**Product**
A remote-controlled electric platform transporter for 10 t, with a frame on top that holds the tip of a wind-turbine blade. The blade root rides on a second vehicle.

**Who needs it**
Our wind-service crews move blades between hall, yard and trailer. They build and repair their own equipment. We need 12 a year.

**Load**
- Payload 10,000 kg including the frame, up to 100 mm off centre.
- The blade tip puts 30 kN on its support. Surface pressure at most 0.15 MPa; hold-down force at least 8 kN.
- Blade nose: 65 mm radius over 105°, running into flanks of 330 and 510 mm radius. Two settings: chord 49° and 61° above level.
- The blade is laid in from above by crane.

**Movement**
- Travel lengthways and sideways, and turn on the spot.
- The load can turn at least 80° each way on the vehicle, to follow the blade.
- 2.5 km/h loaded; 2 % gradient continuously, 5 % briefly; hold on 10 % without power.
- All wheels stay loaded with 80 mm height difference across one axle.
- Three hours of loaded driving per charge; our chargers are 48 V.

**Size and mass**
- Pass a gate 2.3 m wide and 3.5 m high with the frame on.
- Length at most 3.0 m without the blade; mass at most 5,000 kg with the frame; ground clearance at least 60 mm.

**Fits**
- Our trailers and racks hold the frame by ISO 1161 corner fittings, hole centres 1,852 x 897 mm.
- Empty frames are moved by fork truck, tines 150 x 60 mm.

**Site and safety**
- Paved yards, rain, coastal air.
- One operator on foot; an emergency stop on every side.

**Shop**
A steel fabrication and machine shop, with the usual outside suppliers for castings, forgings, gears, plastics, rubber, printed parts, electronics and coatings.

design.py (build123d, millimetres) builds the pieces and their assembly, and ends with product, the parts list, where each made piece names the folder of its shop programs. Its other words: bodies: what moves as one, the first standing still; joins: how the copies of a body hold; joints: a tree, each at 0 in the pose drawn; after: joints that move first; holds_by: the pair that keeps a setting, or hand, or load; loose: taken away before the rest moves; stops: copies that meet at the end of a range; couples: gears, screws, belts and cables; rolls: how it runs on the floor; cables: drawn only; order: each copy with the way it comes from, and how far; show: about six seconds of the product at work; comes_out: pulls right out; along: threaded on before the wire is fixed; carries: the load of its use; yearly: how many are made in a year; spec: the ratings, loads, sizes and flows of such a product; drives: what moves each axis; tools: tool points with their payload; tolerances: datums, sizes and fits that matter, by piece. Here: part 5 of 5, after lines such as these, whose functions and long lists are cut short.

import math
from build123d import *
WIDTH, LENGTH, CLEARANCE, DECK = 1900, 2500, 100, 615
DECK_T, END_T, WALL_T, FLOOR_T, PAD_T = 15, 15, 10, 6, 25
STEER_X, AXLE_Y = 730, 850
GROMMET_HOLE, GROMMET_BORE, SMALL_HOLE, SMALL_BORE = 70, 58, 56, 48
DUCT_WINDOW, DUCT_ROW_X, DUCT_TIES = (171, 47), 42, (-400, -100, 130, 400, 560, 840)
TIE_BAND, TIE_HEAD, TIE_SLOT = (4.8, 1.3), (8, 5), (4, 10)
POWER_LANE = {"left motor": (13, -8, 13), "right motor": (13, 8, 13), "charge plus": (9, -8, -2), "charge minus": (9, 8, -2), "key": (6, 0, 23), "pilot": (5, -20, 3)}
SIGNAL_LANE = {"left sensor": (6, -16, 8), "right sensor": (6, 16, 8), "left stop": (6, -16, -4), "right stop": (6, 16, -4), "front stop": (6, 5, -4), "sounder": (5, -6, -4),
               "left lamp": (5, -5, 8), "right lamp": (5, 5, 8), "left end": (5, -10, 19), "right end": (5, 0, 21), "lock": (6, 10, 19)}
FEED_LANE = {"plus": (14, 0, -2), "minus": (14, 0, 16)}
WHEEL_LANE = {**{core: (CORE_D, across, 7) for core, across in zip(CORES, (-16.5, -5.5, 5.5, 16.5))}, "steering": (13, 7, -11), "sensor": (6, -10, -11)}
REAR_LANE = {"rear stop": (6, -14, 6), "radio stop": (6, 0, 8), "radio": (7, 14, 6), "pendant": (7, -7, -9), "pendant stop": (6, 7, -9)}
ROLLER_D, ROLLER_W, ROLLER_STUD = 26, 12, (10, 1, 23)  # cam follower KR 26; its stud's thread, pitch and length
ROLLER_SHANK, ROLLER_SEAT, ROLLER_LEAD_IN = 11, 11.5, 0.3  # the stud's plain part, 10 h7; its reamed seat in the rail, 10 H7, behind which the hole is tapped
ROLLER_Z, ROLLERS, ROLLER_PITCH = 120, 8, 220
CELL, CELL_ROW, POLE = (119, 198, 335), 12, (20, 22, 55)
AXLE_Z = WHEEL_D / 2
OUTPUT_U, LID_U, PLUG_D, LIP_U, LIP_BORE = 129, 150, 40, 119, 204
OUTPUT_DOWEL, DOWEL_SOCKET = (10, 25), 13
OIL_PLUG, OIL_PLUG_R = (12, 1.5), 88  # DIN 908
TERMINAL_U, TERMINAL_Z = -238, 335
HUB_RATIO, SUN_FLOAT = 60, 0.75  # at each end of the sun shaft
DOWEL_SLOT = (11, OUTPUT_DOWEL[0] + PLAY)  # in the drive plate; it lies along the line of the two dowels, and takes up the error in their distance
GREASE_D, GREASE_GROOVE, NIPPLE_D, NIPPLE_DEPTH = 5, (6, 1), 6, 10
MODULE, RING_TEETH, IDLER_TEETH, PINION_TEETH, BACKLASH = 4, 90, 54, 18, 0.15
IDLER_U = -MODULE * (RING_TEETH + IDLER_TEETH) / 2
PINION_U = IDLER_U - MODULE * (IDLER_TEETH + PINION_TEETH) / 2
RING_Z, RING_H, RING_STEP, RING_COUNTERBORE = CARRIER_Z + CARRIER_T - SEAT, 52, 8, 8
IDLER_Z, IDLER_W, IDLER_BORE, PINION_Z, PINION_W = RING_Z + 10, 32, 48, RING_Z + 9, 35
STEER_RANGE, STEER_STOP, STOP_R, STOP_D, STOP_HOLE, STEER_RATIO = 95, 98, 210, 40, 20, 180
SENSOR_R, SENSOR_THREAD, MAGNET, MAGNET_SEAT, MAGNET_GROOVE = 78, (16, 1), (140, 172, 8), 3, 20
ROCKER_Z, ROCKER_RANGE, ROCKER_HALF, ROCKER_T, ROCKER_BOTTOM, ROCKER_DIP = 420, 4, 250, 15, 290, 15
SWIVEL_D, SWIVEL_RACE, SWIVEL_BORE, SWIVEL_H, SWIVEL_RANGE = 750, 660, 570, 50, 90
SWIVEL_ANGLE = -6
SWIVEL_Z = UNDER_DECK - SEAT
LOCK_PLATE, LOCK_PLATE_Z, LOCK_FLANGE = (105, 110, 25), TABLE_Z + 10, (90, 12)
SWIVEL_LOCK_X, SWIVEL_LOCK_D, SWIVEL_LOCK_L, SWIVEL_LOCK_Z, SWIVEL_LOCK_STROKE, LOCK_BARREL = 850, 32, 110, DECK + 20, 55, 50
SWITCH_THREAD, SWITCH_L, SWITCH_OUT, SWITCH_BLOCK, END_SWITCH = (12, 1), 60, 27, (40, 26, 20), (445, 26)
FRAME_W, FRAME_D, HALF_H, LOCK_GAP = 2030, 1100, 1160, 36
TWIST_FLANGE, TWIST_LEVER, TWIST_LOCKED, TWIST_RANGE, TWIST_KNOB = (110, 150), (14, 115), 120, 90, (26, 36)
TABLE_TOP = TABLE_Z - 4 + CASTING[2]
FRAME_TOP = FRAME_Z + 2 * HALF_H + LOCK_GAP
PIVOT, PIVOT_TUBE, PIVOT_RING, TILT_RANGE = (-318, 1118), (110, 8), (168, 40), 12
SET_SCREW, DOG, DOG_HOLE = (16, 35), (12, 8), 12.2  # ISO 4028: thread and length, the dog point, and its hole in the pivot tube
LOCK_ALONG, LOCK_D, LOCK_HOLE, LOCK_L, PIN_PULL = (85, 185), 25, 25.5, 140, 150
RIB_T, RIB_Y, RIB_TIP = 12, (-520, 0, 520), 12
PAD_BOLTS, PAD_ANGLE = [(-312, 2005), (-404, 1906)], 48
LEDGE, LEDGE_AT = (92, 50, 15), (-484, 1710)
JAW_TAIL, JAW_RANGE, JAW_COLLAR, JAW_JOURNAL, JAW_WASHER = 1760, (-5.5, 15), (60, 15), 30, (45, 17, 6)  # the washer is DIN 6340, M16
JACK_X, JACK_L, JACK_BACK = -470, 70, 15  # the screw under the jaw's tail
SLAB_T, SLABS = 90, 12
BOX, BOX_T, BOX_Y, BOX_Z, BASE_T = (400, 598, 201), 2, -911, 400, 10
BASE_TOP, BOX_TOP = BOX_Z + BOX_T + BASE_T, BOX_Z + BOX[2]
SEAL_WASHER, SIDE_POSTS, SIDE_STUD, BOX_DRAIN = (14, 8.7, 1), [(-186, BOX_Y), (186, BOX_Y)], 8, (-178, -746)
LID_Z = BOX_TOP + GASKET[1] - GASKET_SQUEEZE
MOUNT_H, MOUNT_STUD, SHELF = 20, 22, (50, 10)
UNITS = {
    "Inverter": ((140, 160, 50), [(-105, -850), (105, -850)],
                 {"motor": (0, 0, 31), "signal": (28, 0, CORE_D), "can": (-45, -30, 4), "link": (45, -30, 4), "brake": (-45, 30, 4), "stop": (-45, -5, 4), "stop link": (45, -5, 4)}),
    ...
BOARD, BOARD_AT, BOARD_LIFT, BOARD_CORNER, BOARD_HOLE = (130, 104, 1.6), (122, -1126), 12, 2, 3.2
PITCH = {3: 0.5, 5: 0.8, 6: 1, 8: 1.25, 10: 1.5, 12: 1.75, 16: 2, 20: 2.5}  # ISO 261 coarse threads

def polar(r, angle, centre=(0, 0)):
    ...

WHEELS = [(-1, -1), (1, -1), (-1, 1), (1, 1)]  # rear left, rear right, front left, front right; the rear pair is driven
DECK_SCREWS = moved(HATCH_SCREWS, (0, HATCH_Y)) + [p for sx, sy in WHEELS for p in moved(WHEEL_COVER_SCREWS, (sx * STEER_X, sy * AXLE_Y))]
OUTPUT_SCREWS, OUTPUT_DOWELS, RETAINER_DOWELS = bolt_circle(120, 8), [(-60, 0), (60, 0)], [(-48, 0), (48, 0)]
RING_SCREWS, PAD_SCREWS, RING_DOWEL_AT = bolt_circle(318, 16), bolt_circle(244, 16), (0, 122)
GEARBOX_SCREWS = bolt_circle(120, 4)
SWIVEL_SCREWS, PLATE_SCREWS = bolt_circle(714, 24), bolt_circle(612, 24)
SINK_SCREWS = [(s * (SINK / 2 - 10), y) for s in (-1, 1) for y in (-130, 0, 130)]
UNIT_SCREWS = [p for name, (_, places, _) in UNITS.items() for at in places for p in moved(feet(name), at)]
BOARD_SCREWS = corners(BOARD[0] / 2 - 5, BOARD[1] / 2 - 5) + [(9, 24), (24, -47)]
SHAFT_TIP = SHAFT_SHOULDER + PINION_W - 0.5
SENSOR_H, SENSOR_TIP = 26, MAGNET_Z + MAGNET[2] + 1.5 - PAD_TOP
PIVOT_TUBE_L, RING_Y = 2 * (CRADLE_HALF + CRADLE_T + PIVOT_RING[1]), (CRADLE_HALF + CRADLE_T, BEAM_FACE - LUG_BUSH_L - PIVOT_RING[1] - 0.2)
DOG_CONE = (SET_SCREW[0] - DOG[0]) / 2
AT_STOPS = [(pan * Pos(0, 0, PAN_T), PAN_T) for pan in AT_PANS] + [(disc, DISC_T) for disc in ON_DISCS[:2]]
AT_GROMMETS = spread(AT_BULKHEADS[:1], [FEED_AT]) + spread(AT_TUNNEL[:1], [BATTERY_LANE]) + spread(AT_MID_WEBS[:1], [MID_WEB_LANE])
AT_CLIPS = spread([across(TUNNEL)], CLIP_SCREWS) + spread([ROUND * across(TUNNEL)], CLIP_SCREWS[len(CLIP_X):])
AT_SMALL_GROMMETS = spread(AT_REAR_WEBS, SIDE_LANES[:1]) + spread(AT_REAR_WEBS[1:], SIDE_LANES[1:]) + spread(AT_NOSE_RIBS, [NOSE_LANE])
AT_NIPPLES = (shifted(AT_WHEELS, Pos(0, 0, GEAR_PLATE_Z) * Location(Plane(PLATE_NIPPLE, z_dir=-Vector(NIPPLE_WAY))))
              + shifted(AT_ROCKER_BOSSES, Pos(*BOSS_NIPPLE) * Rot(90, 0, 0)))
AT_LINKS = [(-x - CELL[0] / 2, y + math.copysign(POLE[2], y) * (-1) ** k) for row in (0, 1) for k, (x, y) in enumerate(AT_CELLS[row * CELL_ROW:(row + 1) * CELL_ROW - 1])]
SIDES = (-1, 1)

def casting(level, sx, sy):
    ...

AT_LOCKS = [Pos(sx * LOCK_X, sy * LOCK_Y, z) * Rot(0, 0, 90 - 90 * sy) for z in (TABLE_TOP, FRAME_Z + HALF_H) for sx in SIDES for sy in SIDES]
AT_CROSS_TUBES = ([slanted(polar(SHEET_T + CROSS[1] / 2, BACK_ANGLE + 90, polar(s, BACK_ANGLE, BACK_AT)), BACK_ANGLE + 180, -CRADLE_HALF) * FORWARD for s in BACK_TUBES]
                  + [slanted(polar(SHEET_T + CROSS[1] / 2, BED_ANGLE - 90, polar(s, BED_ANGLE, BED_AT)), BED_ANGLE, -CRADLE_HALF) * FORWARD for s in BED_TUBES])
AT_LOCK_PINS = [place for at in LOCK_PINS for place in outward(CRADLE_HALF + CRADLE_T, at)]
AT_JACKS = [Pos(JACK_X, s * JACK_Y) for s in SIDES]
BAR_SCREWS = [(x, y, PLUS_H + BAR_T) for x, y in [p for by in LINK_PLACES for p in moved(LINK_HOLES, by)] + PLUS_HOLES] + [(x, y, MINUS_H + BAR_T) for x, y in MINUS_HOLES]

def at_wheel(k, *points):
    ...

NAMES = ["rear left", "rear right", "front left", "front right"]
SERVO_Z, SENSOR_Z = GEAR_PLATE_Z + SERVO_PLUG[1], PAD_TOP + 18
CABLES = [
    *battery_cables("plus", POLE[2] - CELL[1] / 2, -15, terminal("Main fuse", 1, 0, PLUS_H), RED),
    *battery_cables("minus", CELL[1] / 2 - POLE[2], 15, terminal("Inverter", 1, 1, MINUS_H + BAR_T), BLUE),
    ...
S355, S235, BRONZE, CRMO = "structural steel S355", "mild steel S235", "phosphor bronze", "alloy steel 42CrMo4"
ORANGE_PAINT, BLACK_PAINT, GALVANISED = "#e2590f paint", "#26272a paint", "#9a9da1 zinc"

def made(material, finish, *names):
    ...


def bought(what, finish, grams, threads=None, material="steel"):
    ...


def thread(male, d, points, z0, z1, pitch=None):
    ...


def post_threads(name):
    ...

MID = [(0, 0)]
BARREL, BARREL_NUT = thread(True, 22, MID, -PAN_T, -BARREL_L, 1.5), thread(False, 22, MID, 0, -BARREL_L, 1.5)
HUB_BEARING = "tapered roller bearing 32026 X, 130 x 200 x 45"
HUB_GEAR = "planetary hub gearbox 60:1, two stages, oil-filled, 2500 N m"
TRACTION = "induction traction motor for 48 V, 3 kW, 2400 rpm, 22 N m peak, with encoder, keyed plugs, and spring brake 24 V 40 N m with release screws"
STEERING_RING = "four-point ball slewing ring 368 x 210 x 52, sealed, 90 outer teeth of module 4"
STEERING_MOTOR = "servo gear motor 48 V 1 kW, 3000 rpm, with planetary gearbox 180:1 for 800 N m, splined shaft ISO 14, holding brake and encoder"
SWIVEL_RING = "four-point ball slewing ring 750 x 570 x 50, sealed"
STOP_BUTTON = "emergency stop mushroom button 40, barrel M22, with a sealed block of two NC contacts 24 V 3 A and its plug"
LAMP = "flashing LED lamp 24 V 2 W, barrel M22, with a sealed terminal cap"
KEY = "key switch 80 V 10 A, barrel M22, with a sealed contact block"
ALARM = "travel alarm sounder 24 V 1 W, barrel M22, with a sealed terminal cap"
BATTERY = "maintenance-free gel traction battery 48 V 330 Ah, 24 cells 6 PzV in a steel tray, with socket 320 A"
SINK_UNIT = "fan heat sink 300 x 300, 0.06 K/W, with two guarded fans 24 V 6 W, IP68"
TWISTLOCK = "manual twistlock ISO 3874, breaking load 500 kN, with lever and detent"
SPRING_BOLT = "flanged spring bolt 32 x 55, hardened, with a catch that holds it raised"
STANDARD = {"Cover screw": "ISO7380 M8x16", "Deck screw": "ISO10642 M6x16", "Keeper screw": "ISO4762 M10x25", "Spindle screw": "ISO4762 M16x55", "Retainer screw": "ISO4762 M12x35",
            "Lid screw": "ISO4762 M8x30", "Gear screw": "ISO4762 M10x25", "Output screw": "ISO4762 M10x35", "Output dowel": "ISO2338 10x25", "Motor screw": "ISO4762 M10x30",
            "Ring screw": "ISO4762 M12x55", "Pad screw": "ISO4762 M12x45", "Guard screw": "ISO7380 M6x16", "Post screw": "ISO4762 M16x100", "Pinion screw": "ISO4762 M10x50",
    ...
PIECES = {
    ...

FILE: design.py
    **made(S355, GALVANISED, "Table plate", "Table beam", "Table tie", "Table bearer", "Lock plate", "Post", "Cross beam", "Side beam", "Rung", "Fork rail", "Fork web", "Long brace", "Knee brace", "Rest tab", "Fork loop", "Pivot lug",
           "Cradle plate", "Cross tube", "Rest tube", "Pivot ring", "Pivot tube", "Ledge", "Pad plate", "Pad bar", "Cradle floor", "Heel rib", "Jaw boss"),
    **made("foam", "#d9c95a foam", "Lower liner", "Upper liner"),
    **made("rubber EPDM", "#3a3a3c rubber", "Lower skin", "Upper skin", "Cable block"),
    **made("steel DC01", "light grey paint", "Control box", "Box front", "Box back", "Box lid"),
    **made("copper", "copper", "Fuse bar", "Plus bar", "Minus bar"),
    **made("FR4", "green", "Relay board"),
    **made(S355, GALVANISED, "Pad back"),
    **made("PA12", "black plastic", "Cable pan"),
    **made("steel DC01", ORANGE_PAINT, "Cable tray"),
    **made(S355, BLACK_PAINT, "Rocker tie"),
    **{name: {"bought": what} for name, what in STANDARD.items()},
    "Plate screw": bought("countersunk socket screw M16 x 40, 10.9", "zinc steel", 70, thread(True, 16, MID, -9, -40)),
    "Lashing eye": bought("weld-on lashing eye 2 t", "steel", 550, material=S355),
    "Hatch latch": bought("turn latch with stud M8", "blackened steel", 120, thread(True, 8, MID, 0, -12)),

    "Rocker buffer": bought("rubber buffer 50 x 40 with stud M10", "black rubber", 130, thread(True, 10, MID, 0, -20), "rubber NR"),
    "Tyre": bought("press-on tyre 406 x 127 x 267, polyurethane 93 Shore A on a steel band, 3.4 t", "#1d1d1d plastic", 13000),
    "Bearing cone": bought(HUB_BEARING, "steel", 3600),
    "Bearing cup": bought(HUB_BEARING, "steel", 1350),
    "Hub seal": bought("radial shaft seal 160 x 200 x 15, NBR", "black rubber", 190, material="rubber NBR"),
    "Shaft seal": bought("radial shaft seal 45 x 60 x 8, NBR", "black rubber", 16, material="rubber NBR"),
    "Spindle cap": bought("sealing cap 60 x 8, NBR on steel", "black rubber", 28, material="rubber NBR"),
    "Oil plug": bought("screw plug DIN 908 M12 x 1.5, with its sealing ring", "zinc steel", 13, thread(True, OIL_PLUG[0], MID, 0, -12, OIL_PLUG[1])),
    "Grease nipple": bought("grease nipple DIN 71412 A M6", "zinc steel", 3, thread(True, NIPPLE_D, MID, 0, -5.5)),
    "Arm washer": bought("hardened clamping washer DIN 6340, 17 x 45 x 6", "zinc steel", 64),
    "Pinion bush": bought("wrapped dry bush ISO 3547, 45 x 50 x 20, lined with PTFE", "bronze", 58),
    "Hub ring gear": bought(HUB_GEAR, "blackened steel", 6200),
    "Hub planets": bought(HUB_GEAR, "steel", 5800, thread(False, 10, OUTPUT_SCREWS, OUTPUT_U, OUTPUT_U - 17)),
    "Sun shaft": bought(HUB_GEAR, "steel", 1100),
    "Traction frame": bought(TRACTION, "#3c4a5a paint", 6500, material="aluminium"),
    "Traction stator": bought(TRACTION, "copper", 7800),
    "Traction rotor": bought(TRACTION, "steel", 4300),
    "Motor bearing": bought(TRACTION, "steel", 130),
    "Traction brake": bought(TRACTION, "zinc steel", 3100),
    "Traction encoder": bought(TRACTION, "black plastic", 120, material="plastic"),
    "Steering ring outer": bought(STEERING_RING, "steel", 10900),
    "Steering ring inner": bought(STEERING_RING, "steel", 9800, thread(False, 12, PAD_SCREWS, RING_H, RING_H - 28)),
    "Magnet ring": bought("absolute-coded magnet ring 172 x 140 x 8", "blackened steel", 400),
    "Angle sensor": bought("absolute magnetic angle sensor 24 V, barrel M16 x 1 with lock nut", "brass", 110, thread(True, SENSOR_THREAD[0], MID, 0, SENSOR_TIP, SENSOR_THREAD[1])),
    "Steering gearbox": bought(STEERING_MOTOR, "#c8401e paint", 8300, thread(False, 10, GEARBOX_SCREWS, 0, -18)),
    "Steering output": bought(STEERING_MOTOR, "steel", 4700, thread(False, 10, MID, SHAFT_TIP, SHAFT_TIP - 25)),
    "Steering stator": bought(STEERING_MOTOR, "black paint", 3300, material="aluminium"),
    "Steering rotor": bought(STEERING_MOTOR, "steel", 1200),
    "Steering brake": bought(STEERING_MOTOR, "black paint", 900),
    "Steering encoder": bought(STEERING_MOTOR, "black plastic", 120, material="plastic"),
    "Swivel ring outer": bought(SWIVEL_RING, "blackened steel", 27400),
    "Swivel ring inner": bought(SWIVEL_RING, "blackened steel", 29200, thread(False, 16, PLATE_SCREWS, SWIVEL_H, SWIVEL_H - 30)),
    "Swivel lock": bought(SPRING_BOLT, "zinc steel", 1050, material=CRMO),
    "Lock housing": bought(SPRING_BOLT, "zinc steel", 1750),
    "Proximity switch": bought("inductive proximity switch 24 V, M12 x 1, range 6, with lock nut", "brass", 30, thread(True, SWITCH_THREAD[0], MID, 0, SWITCH_OUT - SWITCH_L, SWITCH_THREAD[1]), "brass"),
    "Gas vent": bought("mushroom vent 200 with square flange", "zinc steel", 1900),
    "Table handle": bought("weld-on bow handle 70, rod 8", "#a3202a paint", 50, material=S235),
    "Right casting": bought("corner casting ISO 1161, right", GALVANISED, 11000, material="cast steel"),
    "Left casting": bought("corner casting ISO 1161, left", GALVANISED, 11000, material="cast steel"),
    "Twistlock body": bought(TWISTLOCK, "#6b665c paint", 3700, material="cast steel"),
    "Stacking cone": bought(TWISTLOCK, "#6b665c paint", 3300, material=CRMO),
    "Twistlock knob": bought(TWISTLOCK, "#e0b820 plastic", 20, material="plastic"),
    "Set screw": bought("set screw with dog point ISO 4028 M16 x 35, 45H", "zinc steel", 38, thread(True, SET_SCREW[0], MID, 0, DOG[1] + DOG_CONE - SET_SCREW[1])),
    "Lock pin": bought("ball lock pin 25 x 140", "zinc steel", 640),
    "Battery tray": bought(BATTERY, "black paint", 62000),
    "Battery cell": bought(BATTERY, "#3f9a55 plastic", 22300, material="plastic"),
    "Cell link": bought(BATTERY, "black plastic", 150, material="copper"),
    "Row link": bought(BATTERY, "black plastic", 130, material="copper"),
    "Battery plug": bought("battery plug DIN VDE 0623-589, 320 A, touch-proof, with pull handle", "grey plastic", 650, material="plastic"),
    "Battery roller": bought("cam follower KR 26, sealed, shank 10 h7 x 11, thread M10 x 1", "steel", 59, thread(True, ROLLER_STUD[0], MID, -ROLLER_SHANK, -ROLLER_STUD[2], ROLLER_STUD[1])),
    "Heat sink": bought(SINK_UNIT, "aluminium", 4500, material="aluminium"),
    "Sink fans": bought(SINK_UNIT, "black plastic", 700, material="plastic"),
    "Rubber mount": bought("anti-vibration mount 30 x 20, M8 stud and nut", "black rubber", 45, thread(True, 8, MID, 0, -SHELF[1]) + thread(False, 8, MID, MOUNT_H, MOUNT_H - 12), "rubber NR"),
    **{name: bought(f"hexagon spacer M8 x 193, male and female, stud {stud}", "zinc steel", 220, thread(True, 8, MID, 0, -stud) + thread(False, 8, MID, LID_Z - BASE_TOP, LID_Z - BASE_TOP - 20))
       for name, stud in (("Lid post", MOUNT_STUD), ("Side post", SIDE_STUD))},
    "Seal washer": bought("bonded seal 8.7 x 14 x 1, NBR on steel", "zinc steel", 0.7),
    "Box drain": bought("drain and breather plug M12 x 1.5, IP66, with its sealing ring", "black plastic", 4, thread(True, 12, MID, 0, -BASE_T, 1.5), "plastic"),
    "Lid gasket": bought("self-adhesive EPDM foam tape 10 x 6", "black foam", 18, material="foam"),
    "Board spacer": bought("hexagon spacer M3 x 12, male and female", "brass", 3, thread(True, 3, MID, 0, -6) + thread(False, 3, MID, BOARD_LIFT, BOARD_LIFT - 7.5), "brass"),
    "Inverter": bought("AC traction inverter 48 V 150 A, CAN, with brake output and safe torque off", "#2b2f36 plastic", 2200, post_threads("Inverter"), "aluminium"),
    "Steering drive": bought("servo drive 48 V 35 A, CAN, with safe torque off and safe brake output", "#2f5d9e plastic", 450, material="aluminium"),
    "Fuse block": bought("fused distribution block 80 V 250 A, five ways", "dark grey plastic", 400, material="plastic"),
    "Converter": bought("DC converter 48 V to 24 V 12 A", "aluminium", 600, material="aluminium"),
    "Controller": bought("vehicle controller 24 V, two CAN lines", "light grey plastic", 500, material="aluminium"),
    "Safety relay": bought("configurable safety relay 24 V, PL e, eight two-channel inputs, force-guided contacts 6 A, with feedback loop", "yellow plastic", 500, material="plastic"),
    "Contactor": bought("main contactor 80 V 400 A with mirror contact, coil 24 V with varistor, and precharge resistor", "black plastic", 800, post_threads("Contactor"), "plastic"),
    "Main fuse": bought("fuse 80 V 250 A in its holder", "white plastic", 250, post_threads("Main fuse"), "plastic"),
    "Service fuses": bought("sealed fuse box 80 V, with fuses of 80 A and 10 A and a through terminal", "dark grey plastic", 150, material="plastic"),
    "Guard washer": bought("large washer ISO 7093, 6.4 x 18 x 1.6", "zinc steel", 2.8),
    "Grommet": bought("rubber grommet 70 x 58 for plate 10", "black rubber", 35, material="rubber EPDM"),
    **{f"{name} tie": {**bought(f"cable tie, weatherproof band {TIE_BAND[0]} x {length}", "black plastic", 1.4, material="PA6"), "flexible": True} for name, length in (("Power", 200), ("Signal", 180))},
    "Cable clip": bought("rubber-lined clip DIN 3016, 6 x 12, for M6", "zinc steel", 6),
    "Small grommet": bought("rubber grommet 56 x 48 for plate 10", "black rubber", 20, material="rubber EPDM"),
    **{f"{name} entry": bought(f"split cable entry {hole}, IP66, with strain relief, for cables of {', '.join(str(d) for d, _, _ in lane.values())}", "black rubber", grams, material="rubber EPDM")
       for name, hole, lane, grams in (("Power", GROMMET_HOLE, POWER_LANE, 38), ("Signal", GROMMET_HOLE, SIGNAL_LANE, 40), ("Feed", GROMMET_HOLE, FEED_LANE, 39),
                                       ("Wheel", SMALL_HOLE, WHEEL_LANE, 22), ("Rear", SMALL_HOLE, REAR_LANE, 26))},
    "Stop collar": bought("yellow backing disc 90 for a stop button", "yellow plastic", 8, material="plastic"),
    "Stop button": bought(STOP_BUTTON, "red plastic", 45, BARREL, "plastic"),
    "Contact block": bought(STOP_BUTTON, "black plastic", 60, BARREL_NUT, "plastic"),
    "Flashing lamp": bought(LAMP, "#f0a020 plastic", 70, BARREL, "plastic"),
    "Lamp terminal": bought(LAMP, "black plastic", 40, BARREL_NUT, "plastic"),
    "Sounder": bought(ALARM, "black plastic", 50, BARREL, "plastic"),
    "Sounder terminal": bought(ALARM, "black plastic", 40, BARREL_NUT, "plastic"),
    "Key switch": bought(KEY, "chrome", 70, BARREL),
    "Key contacts": bought(KEY, "black plastic", 60, BARREL_NUT, "plastic"),
    "Charging socket": bought("charging socket 80 V 80 A, two touch-proof poles and two pilot contacts, IP67 with its lid shut", "black plastic", 260, material="plastic"),
    "Receiver": bought("radio remote receiver 24 V, CAN, with two-channel stop", "#b9bcc2 plastic", 1100, material="plastic"),
    "Aerial": bought("whip aerial 433 MHz, stud M16", "black plastic", 90, thread(True, 16, MID, 0, -DECK_T - 5)),
    "Pendant socket": bought("angled wall socket IP67, 10 poles, for the cable remote and its stop", "#dcdcd8 plastic", 600, material="plastic"),
    "Corner handle": bought("bow handle 320, rod 12", "stainless steel", 380, material="stainless steel 304"),
}


# ---------------------------------------------------------------- bodies, joins and order of assembly
def some(name, *numbers):
    return [f"{name}-{n}" for n in numbers]


def every(name, count):
    return some(name, *range(1, count + 1))


def share(k, *names):
    """The copies that belong to wheel or half k; a name may come with its count there."""
    pairs = [name if isinstance(name, tuple) else (name, 1) for name in names]
    return [f"{name}-{k * count + i + 1}" for name, count in pairs for i in range(count)]


def joined(how, first, *others):
    return [[first, other, how] for group in others for other in ([group] if isinstance(group, str) else group)]


def put(names, way=None, travel=0):
    step = {"put": [names] if isinstance(names, str) else names}
    return {**step, "from": list(way), "travel": travel} if way else step


def built_aside(name, steps, way=None, travel=0):
    return [{"group": name, "steps": steps}, put("@" + name, way, travel)]


UP, DOWN, LEFT, RIGHT, REAR, FRONT = (0, 0, 1), (0, 0, -1), (-1, 0, 0), (1, 0, 0), (0, -1, 0), (0, 1, 0)
WALLS, ENDS = ["Left wall-1", "Right wall-1"], ["Rear end plate-1", "Front end plate-1"]
TIES = every("Power tie", len(DUCT_TIES)) + every("Signal tie", len(DUCT_TIES))
CORNERS = [(sx, sy) for sx in SIDES for sy in SIDES]
FRONT_DISCS, BOX_ENDS, FRONT_ENTRIES = some("Panel disc", 1, 3, 4, 5, 6), ["Box front-1", "Box back-1"], ["Power entry-1", "Signal entry-1", "Feed entry-1"]


def normal(place, sign=1):
    return [round(sign * v, 3) for v in place.z_axis.direction]


def slope(angle):
    x, z = polar(1, angle)
    return x, 0, z


# MAG fillet welds
CHASSIS_WELDS = [
    *joined("weld", "Deck-1", WALLS, ENDS, "Swivel pad-1", every("Swivel stop", 2), every("Axle bulkhead", 3), every("Battery bulkhead", 2), every("Mid web", 4), every("Rear rib", 2),
            every("Nose rib", 2), "Switch block-1"),
    *[join for wall in WALLS for join in joined("weld", wall, ENDS, every("Axle bulkhead", 3), every("Battery bulkhead", 2), "Floor-1")],
    *joined("weld", "Cable tray-1", every("Axle bulkhead", 3), every("Battery bulkhead", 2)),
    *joined("weld", "Floor-1", every("Battery bulkhead", 2), every("Mid web", 4), some("Axle bulkhead", 1, 2), every("Battery rail", 2)),
    *[join for k in (0, 1) for join in [
        *joined("weld", f"Battery bulkhead-{k + 1}", share(k, ("Mid web", 2), "Latch block"), "Swivel pad-1", some("Pocket", *((2, 3), (1, 4))[k])),
        *joined("weld", f"Axle bulkhead-{k + 1}", share(k, ("Mid web", 2)), some("Pocket", *((2, 3), (1, 4))[k])),
        *joined("weld", f"Rear web-{k + 1}", "Axle bulkhead-1", ENDS[0], share(k, "Rear pad", "Rear rib"), every("Box shelf", 2)),
        *joined("weld", f"Rear pad-{k + 1}", "Axle bulkhead-1", share(k, "Rear rib")),
        *joined("weld", f"Rear rib-{k + 1}", WALLS[k]),
        *joined("weld", f"Pivot boss-{k + 1}", f"Axle bulkhead-{k + 2}"),
        *joined("weld", f"Nose rib-{k + 1}", "Axle bulkhead-3", ENDS[1]),
        *joined("weld", f"Rocker web-{k + 1}", every("Rocker pad", 2), share(k, "Rocker boss"))]],
    *joined("weld", "Rocker tie-1", every("Rocker web", 2), every("Rocker pad", 2)),  # fillets of 8: under it along the webs, on it along the pads
    *[join for k in range(4) for join in joined("weld", f"Pocket-{k + 1}", share(k, "Lashing eye", "Eye bar"), WALLS[k // 2])],
    ["Stop pan-1", WALLS[0], "weld"], ["Stop pan-2", "Battery door-1", "weld"], ["Panel disc-2", ENDS[0], "weld"], *joined("weld", ENDS[1], FRONT_DISCS),
]


def pocket_steps(k):
    out, back = ((LEFT, RIGHT), (RIGHT, LEFT))[k // 2]
    return built_aside(f"pocket {k + 1}", [put(share(k, "Pocket")), put(share(k, "Eye bar"), back, 30), put(share(k, "Lashing eye"), out, 100)], out, 150)


CHASSIS_STEPS = [
    put("Deck-1"), put(every("Swivel stop", 2), UP, 50), put("Swivel pad-1", DOWN, 100), put(every("Battery bulkhead", 2), DOWN, 550), put(every("Mid web", 4), DOWN, 550), put(every("Axle bulkhead", 3), DOWN, 550),
    put("Pivot boss-1", REAR, 60), put("Pivot boss-2", FRONT, 150), put([*every("Nose rib", 2), "Switch block-1"], DOWN, 550), put("Cable tray-1", FRONT, 1900),
    put(every("Rear web", 2), DOWN, 550), put(every("Rear pad", 2), DOWN, 450), put(every("Rear rib", 2), DOWN, 550), put(share(0, ("Steering stop", 4)), DOWN, 420),
    put(every("Box shelf", 2), DOWN, 300), put(every("Latch block", 2), DOWN, 300), put("Floor-1", DOWN, 100), put(every("Battery rail", 2), RIGHT, 1750),
    *[step for k in range(4) for step in pocket_steps(k)],
    *built_aside("left side", [put(WALLS[0]), put("Stop pan-1", RIGHT, 80)], LEFT, 100), put(WALLS[1], RIGHT, 100), put(ENDS[0], REAR, 150), put(ENDS[1], FRONT, 150),
    put("Panel disc-2", REAR, 30), put(FRONT_DISCS, FRONT, 30),
]


def wheel_joins(k):
    n = k + 1
    return [
        [f"Carrier plate-{n}", f"Cheek-{n}", "weld"], *joined("press", pad(k), share(k, "Pinion bush", "Ring dowel")),
        *joined("press", f"Wheel drum-{n}", share(k, ("Tyre", 2), ("Bearing cup", 2), "Hub seal")), *joined("press", f"Spindle-{n}", share(k, ("Retainer dowel", 2)), spindle_seal(k)),
        *joined("press", hub_lid(k), share(k, "Hub cap", "Lid ring")), *joined("press", f"Hub planets-{n}", share(k, ("Output dowel", 2)) * (k < 2)),
        *joined("weld", pad(k), share(k, ("Steering stop", 2))), *joined("weld", f"Gear shroud-{n}", share(k, ("Gear post", 2))),
        [f"Idler bush-{n}", f"Idler-{n}", "press"], [f"Magnet ring-{n}", f"Carrier plate-{n}", "glue"], *joined("clamp", f"Carrier plate-{n}", cable_blocks(k)[:2]), *joined("glue", f"Cable pan-{n}", cable_blocks(k)[2:]),
    ]


def cable_blocks(k):
    """A driven wheel's pair in the carrier, and its pair in the pan."""
    return share(k, ("Cable block", 4)) * (k < 2)


def guard_fittings(k):
    """A driven wheel's washers and screws: those of its guard, and those of its pan."""
    first = [2 * k + 1, 2 * k + 2], [3 * k + 5, 3 * k + 6, 3 * k + 7]
    return [[some(name, *numbers) for name in ("Guard washer", "Guard screw")] for numbers in first]


def hub_lid(k):
    return f"Drive plate-{k + 1}" if k < 2 else f"Hub lid-{k - 1}"


def spindle_seal(k):
    return f"Shaft seal-{k + 1}" if k < 2 else f"Spindle cap-{k - 1}"


def pad(k):
    return f"Rear pad-{k + 1}" if k < 2 else f"Rocker pad-{k - 1}"


STEERING_CASE = ["Steering gearbox", "Steering stator", "Steering brake", "Steering encoder"]
MOTOR_CASE = ["Traction frame", "Traction stator", ("Motor bearing", 2), "Traction brake", "Traction encoder"]


def wheel_steps(k):
    """Steering gear and wheel unit are built on the bench, and go up under their pad."""
    out, back = (WHEELS[k][0], 0, 0), (-WHEELS[k][0], 0, 0)
    (inner_cone, outer_cone), (inner_cup, outer_cup), tyres = share(k, ("Bearing cone", 2)), share(k, ("Bearing cup", 2)), share(k, ("Tyre", 2))
    idler = [put(share(k, "Idler")), put(share(k, "Idler bush"), DOWN, 60), put(share(k, "Idler pin"), UP, 70)]
    shroud = [put(share(k, "Gear shroud")), put(share(k, ("Gear post", 2)), UP, 80)]
    gear = [put(share(k, "Gear plate")), put(share(k, "Grease nipple"), normal(AT_NIPPLES[k]), 20), put(share(k, *STEERING_CASE, "Steering output", "Steering rotor"), DOWN, 90),
            put(share(k, ("Gearbox screw", 4)), UP, 80), *built_aside(f"{NAMES[k]} shroud", shroud, UP, 80), put(share(k, "Pinion"), UP, 60), put(share(k, "End washer"), UP, 30),
            put(share(k, "Pinion screw"), UP, 60), *built_aside(f"{NAMES[k]} idler", idler, UP, 80)]
    lid = [put(hub_lid(k)), put(share(k, "Lid ring"), back, 20), *[put(share(k, "Face ring"), back, 40)] * (k < 2)]
    wheel = [put(share(k, "Wheel drum")), put(tyres[0], out, 290), put(tyres[1], out, 150), put([inner_cone, inner_cup], back, 110), put(share(k, "Hub seal"), back, 50)]
    hub_gear = [put(share(k, "Hub planets", "Hub ring gear", "Sun shaft")), put(share(k, ("Output dowel", 2)), out, 40)]
    drive = [*built_aside(f"{NAMES[k]} hub gear", hub_gear, out, 380), put(share(k, ("Gear screw", 8)), out, 170), put(spindle_seal(k), back, 50)]
    output = [put(share(k, ("Output screw", 8), ("Oil plug", 2)), out, 90), put(share(k, *MOTOR_CASE, "Traction rotor"), back, 90), put(share(k, ("Motor screw", 4)), back, 240)]
    unit = [put(share(k, "Carrier plate")), put(share(k, "Cheek"), DOWN, 60), put(share(k, "Spindle"), out, 380), put(share(k, ("Spindle screw", 8)), back, 80),
            *[put(spindle_seal(k), back, 50)] * (k > 1), put(share(k, ("Retainer dowel", 2)), out, 180),
            *built_aside(f"{NAMES[k]} wheel", wheel, out, 340), put([outer_cone, outer_cup], out, 220), put(share(k, "Bearing shim"), out, 180),
            put(share(k, "Retainer"), out, 180), put(share(k, ("Retainer screw", 8)), out, 180),
            *drive * (k < 2), *built_aside(f"{NAMES[k]} lid", lid, out, 80), put(share(k, ("Lid screw", 12)), out, 80), *output * (k < 2), put(share(k, "Hub cap"), out, 70),
            *[put(half, UP, 50) for half in cable_blocks(k)[:2]], put(share(k, "Magnet ring"), UP, 30), put(share(k, "Steering ring outer", "Steering ring inner"), UP, 40), put(share(k, ("Ring screw", 16)), UP, 90)]
    on_guard, on_pan = guard_fittings(k)
    coil = [share(k, "Cable guard"), *on_guard, share(k, "Cable pan"), *on_pan, *cable_blocks(k)[2:]]
    return [put(share(k, "Pinion bush", "Ring dowel"), DOWN, 420), *built_aside(f"{NAMES[k]} steering gear", gear, DOWN, 420), put(share(k, ("Post screw", 3)), DOWN, 450),
            *built_aside(f"{NAMES[k]} unit", unit, DOWN, 520), put(share(k, ("Pad screw", 16)), UP, 170), put(share(k, "Angle sensor"), UP, 190), *[put(names, UP, 230) for names in coil * (k < 2)]]


def wheel_bodies(k):
    driven = k < 2
    bodies = {
        "carrier": share(k, "Carrier plate", "Cheek", "Spindle", ("Spindle screw", 8), ("Bearing cone", 2), "Retainer", ("Retainer screw", 8), ("Retainer dowel", 2), "Bearing shim",
                         "Steering ring outer", ("Ring screw", 16), "Magnet ring", *["Hub ring gear", ("Gear screw", 8), *MOTOR_CASE, ("Motor screw", 4), "Cable guard"] * driven)
        + [spindle_seal(k), *cable_blocks(k)[:2], *sum(guard_fittings(k)[0], []) * driven],
        "wheel": [hub_lid(k), *share(k, "Wheel drum", ("Tyre", 2), ("Bearing cup", 2), "Hub seal", ("Lid screw", 12), "Lid ring", "Hub cap",
                                    *["Hub planets", ("Output screw", 8), ("Output dowel", 2), "Face ring", ("Oil plug", 2)] * driven)],
        "idler": share(k, "Idler", "Idler bush"),
        "pinion": share(k, "Pinion", "End washer", "Pinion screw", "Steering output"),
        "steering rotor": share(k, "Steering rotor"),
        **({"traction rotor": share(k, "Traction rotor", "Sun shaft")} if driven else {}),
    }
    return {f"{NAMES[k]} {name}": names for name, names in bodies.items()}


def wheel_joints(k):
    name, base = NAMES[k], "chassis" if k < 2 else "rocker"

    def hinge(what, on, moves, u, z, axis):
        return {"name": f"{name} {what}", "type": "hinge", "on": on, "moves": f"{name} {moves}", "at": at_wheel(k, (u, 0, z))[0], "axis": axis}

    return [{**hinge("steering", base, "carrier", 0, RING_Z + RING_H / 2, UP), "range": [-STEER_RANGE, STEER_RANGE]},
            hinge("wheel", f"{name} carrier", "wheel", 0, AXLE_Z, RIGHT), hinge("idler", base, "idler", IDLER_U, IDLER_Z, UP), hinge("pinion", base, "pinion", PINION_U, PINION_Z, UP),
            hinge("steering rotor", base, "steering rotor", PINION_U, SERVO_Z, UP), *[hinge("traction rotor", f"{name} carrier", "traction rotor", TERMINAL_U, AXLE_Z, RIGHT)] * (k < 2)]


def wheel_couples(k):
    name = NAMES[k]
    return [{"follows": f"{name} idler", "drive": f"{name} steering", "ratio": -RING_TEETH / IDLER_TEETH, "between": share(k, "Idler", "Steering ring outer")},
            {"follows": f"{name} pinion", "drive": f"{name} idler", "ratio": -IDLER_TEETH / PINION_TEETH, "between": share(k, "Pinion", "Idler")},
            {"follows": f"{name} steering rotor", "drive": f"{name} pinion", "ratio": STEER_RATIO, "between": share(k, "Steering rotor", "Steering output"), "unit": True},
            *[{"follows": f"{name} traction rotor", "drive": f"{name} wheel", "ratio": HUB_RATIO, "between": share(k, "Sun shaft", "Hub planets"), "unit": True}] * (k < 2)]


def half_levels(h):
    """The levels of a half's castings: by its beams, and at the tips of its posts."""
    return ((1, 2), (4, 3))[h]


def half_welds(h):
    welds, hand = [], 1 - 2 * h
    for i, (sx, sy) in enumerate(CORNERS):
        n, post = 2 * h + (sy > 0) + 1, f"Post-{4 * h + i + 1}"
        welds += joined("weld", post, [casting(level, hand * sx, sy) for level in half_levels(h)], f"Cross beam-{n}", share(2 * h + (sx > 0), "Side beam", ("Rung", 2)), f"{'Long' if sx > 0 else 'Knee'} brace-{n}")
        welds += joined("weld", casting(half_levels(h)[0], hand * sx, sy), share(2 * h + (sx > 0), "Fork rail"))
    for n in (2 * h + 1, 2 * h + 2):
        welds += joined("weld", f"Cross beam-{n}", share(n - 1, "Long brace", "Knee brace", ("Fork loop", 2), *["Pivot lug"] * (h == 0))) + [[f"Rest tab-{n}", f"Long brace-{n}", "weld"]]
        welds += joined("weld", f"Fork web-{n}", share(n - 1, "Fork rail", "Side beam"))
    return welds


def half_steps(h):
    inside, outside, hand = (UP, DOWN)[h], (DOWN, UP)[h], 1 - 2 * h
    posts_ = share(h, ("Post", 4))
    return [put(posts_[0]), put(share(2 * h, "Side beam", ("Rung", 2)), FRONT, 50), put(posts_[1], FRONT, 50), put(share(h, ("Cross beam", 2)), (hand, 0, 0), 50),
            put(posts_[2:], (hand, 0, 0), 50), put(share(2 * h + 1, "Side beam", ("Rung", 2)), (hand, 0, 0), 200),
            put(share(2 * h, "Long brace", "Knee brace"), REAR, 150), put(share(2 * h + 1, "Long brace", "Knee brace"), FRONT, 150), put(share(h, ("Rest tab", 2)), inside, 500),
            put(share(h, ("Fork loop", 4)), outside, 50), *[put([casting(level, *corner) for corner in CORNERS], way, 150) for level, way in zip(half_levels(h), (outside, inside))],
            put(share(h, ("Fork web", 2)), outside, 150), put(share(h, ("Fork rail", 2)), outside, 50)]


def twistlocks(level):
    return share(level, ("Twistlock body", 4), ("Stacking cone", 4), ("Twistlock knob", 4))


def on_table(vector):
    x, y, z = vector
    return [*polar(math.hypot(x, y), math.degrees(math.atan2(y, x)) + SWIVEL_ANGLE), z]


def swivelled(steps):
    """The same steps."""
    return [{key: swivelled(value) if key == "steps" else on_table(value) if key == "from" else value for key, value in step.items()} for step in steps]


LINERS, CROSS_TUBES = [every("Lower liner", SLABS), every("Upper liner", SLABS)], every("Cross tube", len(AT_CROSS_TUBES))
TABLE_CASTINGS = [casting(0, *corner) for corner in CORNERS]
FRAME_JOINS = [
    *half_welds(0), *half_welds(1), ["Lock plate-1", "Table tie-2", "weld"], ["Table handle-1", "Table beam-1", "weld"],
    *[join for n in (1, 2) for join in joined("weld", f"Table bearer-{n}", "Table plate-1", every("Table beam", 2))],
    *[join for sx, sy in CORNERS for join in joined("weld", casting(0, sx, sy), f"Table beam-{(sy > 0) + 1}", f"Table tie-{(sx > 0) + 1}")],
    *[join for k in (0, 1) for join in joined("weld", f"Cradle plate-{k + 1}", CROSS_TUBES, "Rest tube-1", "Cradle floor-1", share(k, "Pivot ring", "Ledge", "Jaw boss"))],
    *joined("weld", "Cradle floor-1", CROSS_TUBES[:1] + CROSS_TUBES[2:]), *joined("press", "Pad bar-1", every("Bar dowel", 2)), *[[f"Jaw pin-{n}", f"Pad plate-{n}", "press"] for n in (1, 2)],
    *[join for rib in every("Heel rib", len(RIB_Y)) for join in joined("weld", rib, "Cradle floor-1", some("Cross tube", 1, 3))],
    *[[casting(3, *corner), body, "rests"] for corner, body in zip(CORNERS, share(1, ("Twistlock body", 4)))],
    *[[f"Pivot bush-{n}", f"Pivot lug-{n}", "press"] for n in (1, 2)],
    *joined("glue", "Cradle floor-1", LINERS[0]), ["Pad back-1", "Pad bar-1", "weld"], *joined("glue", "Pad back-1", LINERS[1]), *joined("glue", "Lower skin-1", LINERS[0]), *joined("glue", "Upper skin-1", LINERS[1]),
]
CRADLE_STEPS = [
    put("Cradle plate-1"), put([*CROSS_TUBES, "Rest tube-1"], FRONT, 50), put("Cradle floor-1", slope(48), 1000), put("Cradle plate-2", FRONT, 50), put(every("Heel rib", len(RIB_Y)), slope(228), 300),
    put(share(0, "Pivot ring", "Ledge", "Jaw boss"), REAR, 80), put(share(1, "Pivot ring", "Ledge", "Jaw boss"), FRONT, 80), put(every("Jack screw", 2), DOWN, 80), put(every("Jack nut", 2), UP, 60),
    *[put(slab, slope(48), 1200) for slab in LINERS[0]], put("Lower skin-1", REAR, FRAME_D + 60),
    *built_aside("pad", [put("Pad bar-1"), put("Pad back-1", slope(-42), 50), *[put(slab, slope(-42), 200) for slab in LINERS[1]], put("Upper skin-1", slope(-42), 50)], slope(52), 500),
    *[put(share(k, *names), way, 80) for k, way in enumerate((REAR, FRONT)) for names in (["Pad plate"], ["Bar dowel", "Jaw pin", "Arm washer"], ["Bar screw", "Arm screw"])],
]
UNIT_COPIES = [name for unit, (_, places, _) in UNITS.items() for name in every(unit, len(places))]
PANEL_STEPS = [
    put("Base plate-1"), put(UNIT_COPIES, UP, 100), put(every("Unit screw", len(UNIT_SCREWS)), UP, 100), put([*every("Fuse bar", 2), "Plus bar-1"], UP, 50), put("Minus bar-1", UP, 50),
    put(every("Terminal screw", len(BAR_SCREWS) + 1), UP, 60), put(every("Board spacer", len(BOARD_SCREWS)), UP, 110), put("Relay board-1", UP, 100), put(every("Board screw", len(BOARD_SCREWS)), UP, 100),
]

BATTERY_STEPS = [
    put("Battery tray-1"), *[put(share(row, ("Battery cell", CELL_ROW))[k::2], UP, 400) for row in (0, 1) for k in (0, 1)], put([*every("Cell link", len(AT_LINKS)), "Row link-1"], UP, 50),
]
TABLE_STEPS = [
    put("Table plate-1"), put("Table bearer-1", LEFT, 50), put("Table bearer-2", RIGHT, 50), put("Table beam-1", REAR, 50), put("Table beam-2", FRONT, 50), put(TABLE_CASTINGS, UP, 150),
    put(every("Table tie", 2), UP, 150), put("Lock plate-1", UP, 150), put("Table handle-1", REAR, 50), put(["Lock housing-1", "Swivel lock-1"], UP, 200), put(every("Lock screw", 4), UP, 160),
    put("Gas vent-1", UP, 120), put(every("Vent screw", 4), UP, 120),
]
LOWER_HALF_STEPS = [
    *half_steps(0), put(every("Pivot lug", 2), UP, 1100), put("Pivot bush-1", FRONT, 50), put("Pivot bush-2", REAR, 50), put(some("Pivot ring", 3, 4), UP, 1100),
    *built_aside("cradle", CRADLE_STEPS, UP, 1000), put("Pivot tube-1", REAR, PIVOT_TUBE_L + 50), put(share(0, ("Set screw", 4)), LEFT, 700), put(share(1, ("Set screw", 4)), RIGHT, 1350),
    put(some("Lock pin", 1, 3), REAR, 180), put(some("Lock pin", 2, 4), FRONT, 180),
]
ROCKER_STEPS = [
    put("Rocker pad-1"), put("Rocker web-1", FRONT, 50), put("Rocker pad-2", REAR, 50), put("Rocker web-2", REAR, 50), put("Rocker boss-1", REAR, 80), put("Rocker boss-2", FRONT, 80),
    put("Rocker tie-1", UP, 50), put(share(1, ("Steering stop", 4)), DOWN, 220), put("Rocker bush-1", FRONT, 90), put("Rocker bush-2", REAR, 90), put(some("Grease nipple", 5, 6), DOWN, 80),
    put(every("Rocker buffer", 2), UP, 50), *wheel_steps(2), *wheel_steps(3),
]


def grommet_steps(name, places):
    return [put(f"{name}-{n}", normal(place), 18) for n, place in enumerate(places, 1)]


def fitting_steps(place, front, back):
    return [*[put(name, normal(place), 100) for name in front], put(back, normal(place, -1), 32)]


def front_fitting_steps(front, back):
    """Its block comes up from below, behind the front end plate."""
    return [*[put(name, FRONT, 100) for name in front], {"put": back, "path": [[0, -32, 0], [0, 0, -DECK]]}]


ORDER = [
    *CHASSIS_STEPS, *grommet_steps("Grommet", AT_GROMMETS), *grommet_steps("Small grommet", AT_SMALL_GROMMETS),
    *[{"put": share(k, ("Battery roller", ROLLERS)), "path": [[0, -40 * s, 0], [0, 0, 60], [1750, 0, 0]]} for k, s in enumerate(SIDES)],
    put(some("Proximity switch", 1, 2), UP, 50), {"put": ["Proximity switch-3"], "path": [[50, 0, 0], [0, 0, -150], [200, 0, 0]]},
    *wheel_steps(0), *wheel_steps(1), *built_aside("rocker", ROCKER_STEPS, DOWN, 620),
    put("Rocker pin-1", FRONT, 720), {"put": ["Keeper-1"], "path": [[0, 0, 15], [0, 150, 0]]}, put(every("Keeper screw", 2), FRONT, 140),
    put(every("Rubber mount", 4), UP, 270), *built_aside("box", [put("Control box-1"), put(BOX_ENDS[0], FRONT, 20), put(BOX_ENDS[1], REAR, 20)], UP, 250), *built_aside("panel", PANEL_STEPS, UP, 250),
    put(FRONT_ENTRIES, REAR, 12), put("Wheel entry-1", RIGHT, 12), put(["Wheel entry-2", "Rear entry-1"], LEFT, 12),
    put(["Heat sink-1", "Sink fans-1", "Fan gland-1", "Box drain-1"], DOWN, 330), put(every("Sink screw", len(SINK_SCREWS)), DOWN, 330),
    put(every("Lid post", 4) + every("Side post", 2), UP, 250), *built_aside("box lid", [put("Box lid-1"), put("Lid gasket-1", DOWN, 20)], UP, 50), put(every("Seal washer", 6), UP, 50), put(every("Box screw", 6), UP, 50),
    *[step for k in (0, 1) for step in front_fitting_steps(share(k, "Flashing lamp"), share(k, "Lamp terminal"))], *front_fitting_steps(["Sounder-1"], ["Sounder terminal-1"]),
    *front_fitting_steps(share(2, "Stop collar", "Stop button"), share(2, "Contact block")), *front_fitting_steps(["Key switch-1"], ["Key contacts-1"]),
    put("Charging socket-1", FRONT, 110), put(every("Flange screw", 4), FRONT, 60),
    *[step for k in (0, 3) for step in fitting_steps(AT_STOPS[k][0], share(k, "Stop collar", "Stop button"), share(k, "Contact block"))],
    *[{**put(name), "in_place": "tied"} for name in TIES],
    *[{"put": share(k, name), "path": [normal(place, 40), [0, 0, -150], [1750, 0, 0]]} for k, place in enumerate(AT_CLIPS) for name in ("Cable clip", "Clip screw")],
    put(["Receiver-1", "Aerial-1"], UP, 50), put(some("Fitting screw", 1, 2), UP, 130), put(["Pendant socket-1", "Corner handle-1"], REAR, 50), put(some("Fitting screw", 3, 4) + every("Socket screw", 2), REAR, 140),
    *built_aside("battery", BATTERY_STEPS, RIGHT, 1750), put(every("Battery screw", 2), RIGHT, 300), put(every("Catch screw", 2), UP, 40), put("Battery plug-1", RIGHT, 200),
    *built_aside("door", [put("Battery door-1"), put("Stop pan-2", LEFT, 80), *fitting_steps(AT_STOPS[1][0], share(1, "Stop collar", "Stop button"), share(1, "Contact block"))], RIGHT, 150),
    put(some("Cover screw", *range(21, 27)), RIGHT, 50),
    put(some("End cover", 1, 2), REAR, 150), put(some("Cover screw", *range(1, 9)), REAR, 150), put(some("End cover", 3, 4, 5), FRONT, 60), put(some("Cover screw", *range(9, 21)), FRONT, 60),
    put(["Hatch-1", *every("Wheel cover", 4)], UP, 220), put(every("Deck screw", len(DECK_SCREWS)), UP, 220), put(every("Hatch latch", 2), UP, 220),
    put(some("End sign", 1, 2), REAR, 150), put(some("End sign", 3, 4), FRONT, 60), put(some("Side sign", 1, 2), LEFT, 60), put(some("Side sign", 3, 4), RIGHT, 60),
    put(["Swivel ring outer-1", "Swivel ring inner-1"], UP, 240), put(every("Swivel screw", 24), UP, 260), put("Load plate-1", UP, 200), put(every("Plate screw", 24), UP, 220),
    *swivelled([*built_aside("table", TABLE_STEPS, UP, 220), put(every("Table screw", 8), UP, 200),
                # the twistlocks stand open while they, and the half above them, are set down
                put(twistlocks(0), UP, 100), *built_aside("lower half", LOWER_HALF_STEPS, UP, 120), put(twistlocks(1), UP, 320), *built_aside("upper half", half_steps(1), UP, 300)]),
]

BODIES = {
    "chassis": ["Deck-1"],
    "rocker": [*every("Rocker web", 2), *every("Rocker pad", 2), "Rocker tie-1", *every("Rocker boss", 2), *every("Rocker bush", 2), *every("Rocker buffer", 2), *some("Grease nipple", 3, 4, 5, 6),
               *[name for k in (2, 3) for name in share(k, "Steering ring inner", ("Pad screw", 16), ("Steering stop", 2), "Angle sensor", "Gear plate", ("Gear post", 2),
                                                        "Gear shroud", "Idler pin", "Pinion bush", "Ring dowel", ("Post screw", 3), *STEERING_CASE, ("Gearbox screw", 4))]],
    **{name: names for k in range(4) for name, names in wheel_bodies(k).items()},
    "table": share(0, "Swivel ring inner", "Load plate", ("Plate screw", 24), "Table plate", ("Table screw", 8), ("Table beam", 2), ("Table tie", 2), ("Table bearer", 2), ("Right casting", 10), ("Left casting", 10),
                   "Gas vent", ("Vent screw", 4), "Table handle", "Lock plate", "Lock housing", ("Lock screw", 4), ("Twistlock body", 8),
                   ("Post", 8), ("Cross beam", 4), ("Side beam", 4), ("Rung", 8), ("Fork rail", 4), ("Fork web", 4), ("Long brace", 4), ("Knee brace", 4), ("Rest tab", 4), ("Fork loop", 8), ("Pivot lug", 2), ("Pivot bush", 2)),
    "cradle": CROSS_TUBES + share(0, ("Cradle plate", 2), "Cradle floor", ("Heel rib", len(RIB_Y)), "Rest tube", ("Pivot ring", 4), "Pivot tube", ("Set screw", 8), ("Ledge", 2), ("Jack nut", 2), ("Jaw boss", 2), ("Arm washer", 2), ("Arm screw", 2),
                                  ("Lower liner", SLABS), "Lower skin"),
    "jaw": share(0, ("Pad plate", 2), "Pad bar", "Pad back", ("Bar screw", 2), ("Bar dowel", 2), ("Jaw pin", 2), ("Upper liner", SLABS), "Upper skin"),
    **{f"jack screw {n}": [f"Jack screw-{n}"] for n in (1, 2)},
    **{f"twistlock {k + 1}": share(k, "Stacking cone", "Twistlock knob") for k in range(len(AT_LOCKS))},
    "swivel lock": ["Swivel lock-1"],
    **{f"lock pin {n}": [f"Lock pin-{n}"] for n in (1, 2, 3, 4)},
}


def steer(*angles):
    return {f"{name} steering": angle for name, angle in zip(NAMES, angles)}


def lock_pins(out):
    return {f"lock pin {n}": out for n in (1, 2, 3, 4)}


def jack_screws(up):
    return {f"jack screw {n}": up / PITCH[16] * 360 for n in (1, 2)}


JACK_STROKE = LEDGE_AT[1] - LEDGE[2] - (JAW_TAIL - JACK_L)
SPOT_TURN = math.degrees(math.atan2(AXLE_Y, STEER_X))  # all four wheel axes meet under the swivel

product = {
    "name": "Heavy-load platform transporter with blade tip frame",
    "yearly": 12,
    "pieces": PIECES,
    "bodies": BODIES,
    "joins": [
        *CHASSIS_WELDS, *[join for k in range(4) for join in wheel_joins(k)], *FRAME_JOINS,
        *[[f"Rocker bush-{n}", f"Rocker boss-{n}", "press"] for n in (1, 2)], ["Lid gasket-1", "Box lid-1", "glue"],
        *joined("tie", "Cable tray-1", TIES), *joined("weld", "Control box-1", BOX_ENDS), ["Battery plug-1", "Battery tray-1", "press"],
        *joined("press", BOX_ENDS[0], FRONT_ENTRIES), *joined("press", "Control box-1", every("Wheel entry", 2), "Rear entry-1"),
        *[[f"End sign-{n}", f"End cover-{cover}", "glue"] for n, cover in enumerate((1, 2, 3, 5), 1)],
        *joined("glue", WALLS[0], some("Side sign", 1, 2)), *joined("glue", WALLS[1], some("Side sign", 3, 4)),
    ],
    "joints": [
        {"name": "rocker", "type": "hinge", "on": "chassis", "moves": "rocker", "at": [0, AXLE_Y, ROCKER_Z], "axis": FRONT, "range": [-ROCKER_RANGE, ROCKER_RANGE]},
        *[joint for k in range(4) for joint in wheel_joints(k)],
        {"name": "load swivel", "type": "hinge", "on": "chassis", "moves": "table", "at": [0, 0, SWIVEL_Z + SWIVEL_H / 2], "axis": UP, "range": [-SWIVEL_RANGE - SWIVEL_ANGLE, SWIVEL_RANGE - SWIVEL_ANGLE]},
        {"name": "swivel lock", "type": "slide", "on": "table", "moves": "swivel lock", "at": on_table((SWIVEL_LOCK_X, 0, LOCK_PLATE_Z)), "axis": DOWN,
         "range": [0, SWIVEL_LOCK_STROKE], "after": {"load swivel": -SWIVEL_ANGLE}, "holds_by": ["Lock housing-1", "Swivel lock-1"]},
        *[{"name": f"twistlock {k + 1}", "type": "hinge", "on": "table", "moves": f"twistlock {k + 1}", "at": on_table(place.position), "axis": DOWN, "range": [0, TWIST_RANGE],
           "holds_by": share(k, "Twistlock body", "Stacking cone")} for k, place in enumerate(AT_LOCKS)],
        *[{"name": f"lock pin {n}", "type": "slide", "on": "table", "moves": f"lock pin {n}", "at": on_table(place.position), "axis": on_table(normal(place)), "range": [0, PIN_PULL], "loose": True} for n, place in enumerate(AT_LOCK_PINS, 1)],
        # the cradle is tilted by crane; at the end of its range the two outer lock pins go into their second holes
        {"name": "cradle tilt", "type": "hinge", "on": "table", "moves": "cradle", "at": on_table((PIVOT[0], 0, PIVOT[1])), "axis": on_table(REAR), "range": [0, TILT_RANGE], "holds_by": ["Lock pin-3", "Cradle plate-1"]},
        # the arm screws hold the jaw open while the blade goes in along its chord; run home, at about 56 N m, the jack screws press the pad on with 17 kN, and their nuts lock them
        {"name": "jaw", "type": "hinge", "on": "cradle", "moves": "jaw", "at": on_table((PAD_BOLTS[1][0], 0, PAD_BOLTS[1][1])), "axis": on_table(REAR), "range": JAW_RANGE,
         "after": jack_screws(-JACK_BACK), "holds_by": ["Arm washer-1", "Pad plate-1"]},
        *[{"name": name, "type": "screw", "on": "cradle", "moves": name, "at": on_table((place * Pos(0, 0, LEDGE_AT[1])).position), "axis": UP, "pitch": PITCH[16],
           "range": [jack_screws(JACK_STROKE - JACK_L - PITCH[16])[name], home], "after": {"jaw": JAW_RANGE[0]}, "comes_out": True} for place, (name, home) in zip(AT_JACKS, jack_screws(JACK_STROKE).items())],
    ],
    "stops": [
        {"joint": "rocker", "at": ROCKER_RANGE, "between": ["Rocker buffer-1", "Deck-1"]},
        {"joint": "rocker", "at": -ROCKER_RANGE, "between": ["Rocker buffer-2", "Deck-1"]},
        *[{"joint": "load swivel", "at": s * SWIVEL_RANGE - SWIVEL_ANGLE, "between": ["Load plate-1", f"Swivel stop-{n}"]} for n, s in ((1, 1), (2, -1))],
        *[{"joint": "swivel lock", "at": at, "between": ["Swivel lock-1", "Lock housing-1"]} for at in (0, SWIVEL_LOCK_STROKE)],
        {"joint": "cradle tilt", "at": 0, "between": ["Rest tube-1", "Rest tab-1"]},
        {"joint": "cradle tilt", "at": TILT_RANGE, "between": ["Cross tube-3", "Pivot lug-1"]},
        *[{"joint": "jaw", "at": at, "between": ["Jaw pin-1", "Cradle plate-1"]} for at in JAW_RANGE],
    ],
    "couples": [couple for k in range(4) for couple in wheel_couples(k)],
    # steering: 3.2 N m (4.6 at the drive's limit) x 900 x 0.8; to scrub round at rest on dry concrete, a loaded wheel takes 2000 N m, and 2450 under a load 100 off centre
    # traction: 12 N m (22 peak) x 60 x 0.93, 40 rpm, 3 km/h; it pulls 6.6 kN (11.8 peak), and its brakes hold 23.6 kN, 1.7 times what the loaded vehicle needs on 10 %
    "drives": [
        *[{"joint": f"{name} steering", "by": share(k, "Steering stator", "Steering rotor"), "rated": 2300, "peak": 3300, "speed": 20, "brake": True} for k, name in enumerate(NAMES)],
        *[{"joint": f"{name} wheel", "by": share(k, "Traction stator", "Traction rotor"), "rated": 670, "peak": 1200, "speed": 240, "brake": True} for k, name in enumerate(NAMES[:2])],
    ],
    "tools": [{"on": "Table plate-1", "at": [0, 0, TABLE_TOP], "payload_kg": 10000}],
    "rolls": {"along": FRONT, "wheels": [[f"{name} wheel", *share(k, ("Tyre", 2))] for k, name in enumerate(NAMES)]},
    "tolerances": {
        "Drive plate": {"features": [{"at": [OUTPUT_DOWELS[1][0], s * DOWEL_SLOT[1] / 2, OUTPUT_U + DOWEL_SOCKET / 2], "place": 0.02} for s in SIDES]},
        # each retainer is screwed to its bare spindle, over a shim, and the dowels' holes are reamed through both; the pair is numbered beside one dowel, and stays together
        "together": [["Spindle", "Retainer"]],
    },
    "cables": CABLES,
    "order": ORDER,
    "show": [
        {"move": {"roll": 1200}, "seconds": 1.2},
        {"move": {**steer(SPOT_TURN, -SPOT_TURN, -SPOT_TURN, SPOT_TURN), "load swivel": 45}, "seconds": 1.2},
        {"move": {**steer(90, 90, 90, 90), "load swivel": -45}, "seconds": 1.2},
        {"move": {**steer(0, 0, 0, 0), "load swivel": 0, **lock_pins(PIN_PULL), **jack_screws(-JACK_BACK)}, "seconds": 1.2},
        {"move": {"cradle tilt": TILT_RANGE, "jaw": JAW_RANGE[1]}, "seconds": 0.6},
        {"move": {"cradle tilt": 0, "jaw": 0}, "seconds": 0.6},
        {"move": {**lock_pins(0), **jack_screws(0)}, "seconds": 0.3},
        {"move": {"roll": 0}, "seconds": 1.2},
    ],
    "carries": [{"on": TABLE_CASTINGS, "newtons": 98100}],
    "spec": {"grams": 3900000, "size": [None, None, FRAME_TOP], "volts": 48, "watts": 10000, "loads": [{"on": "Lower skin-1", "newtons": 30000, "way": DOWN}]},
}
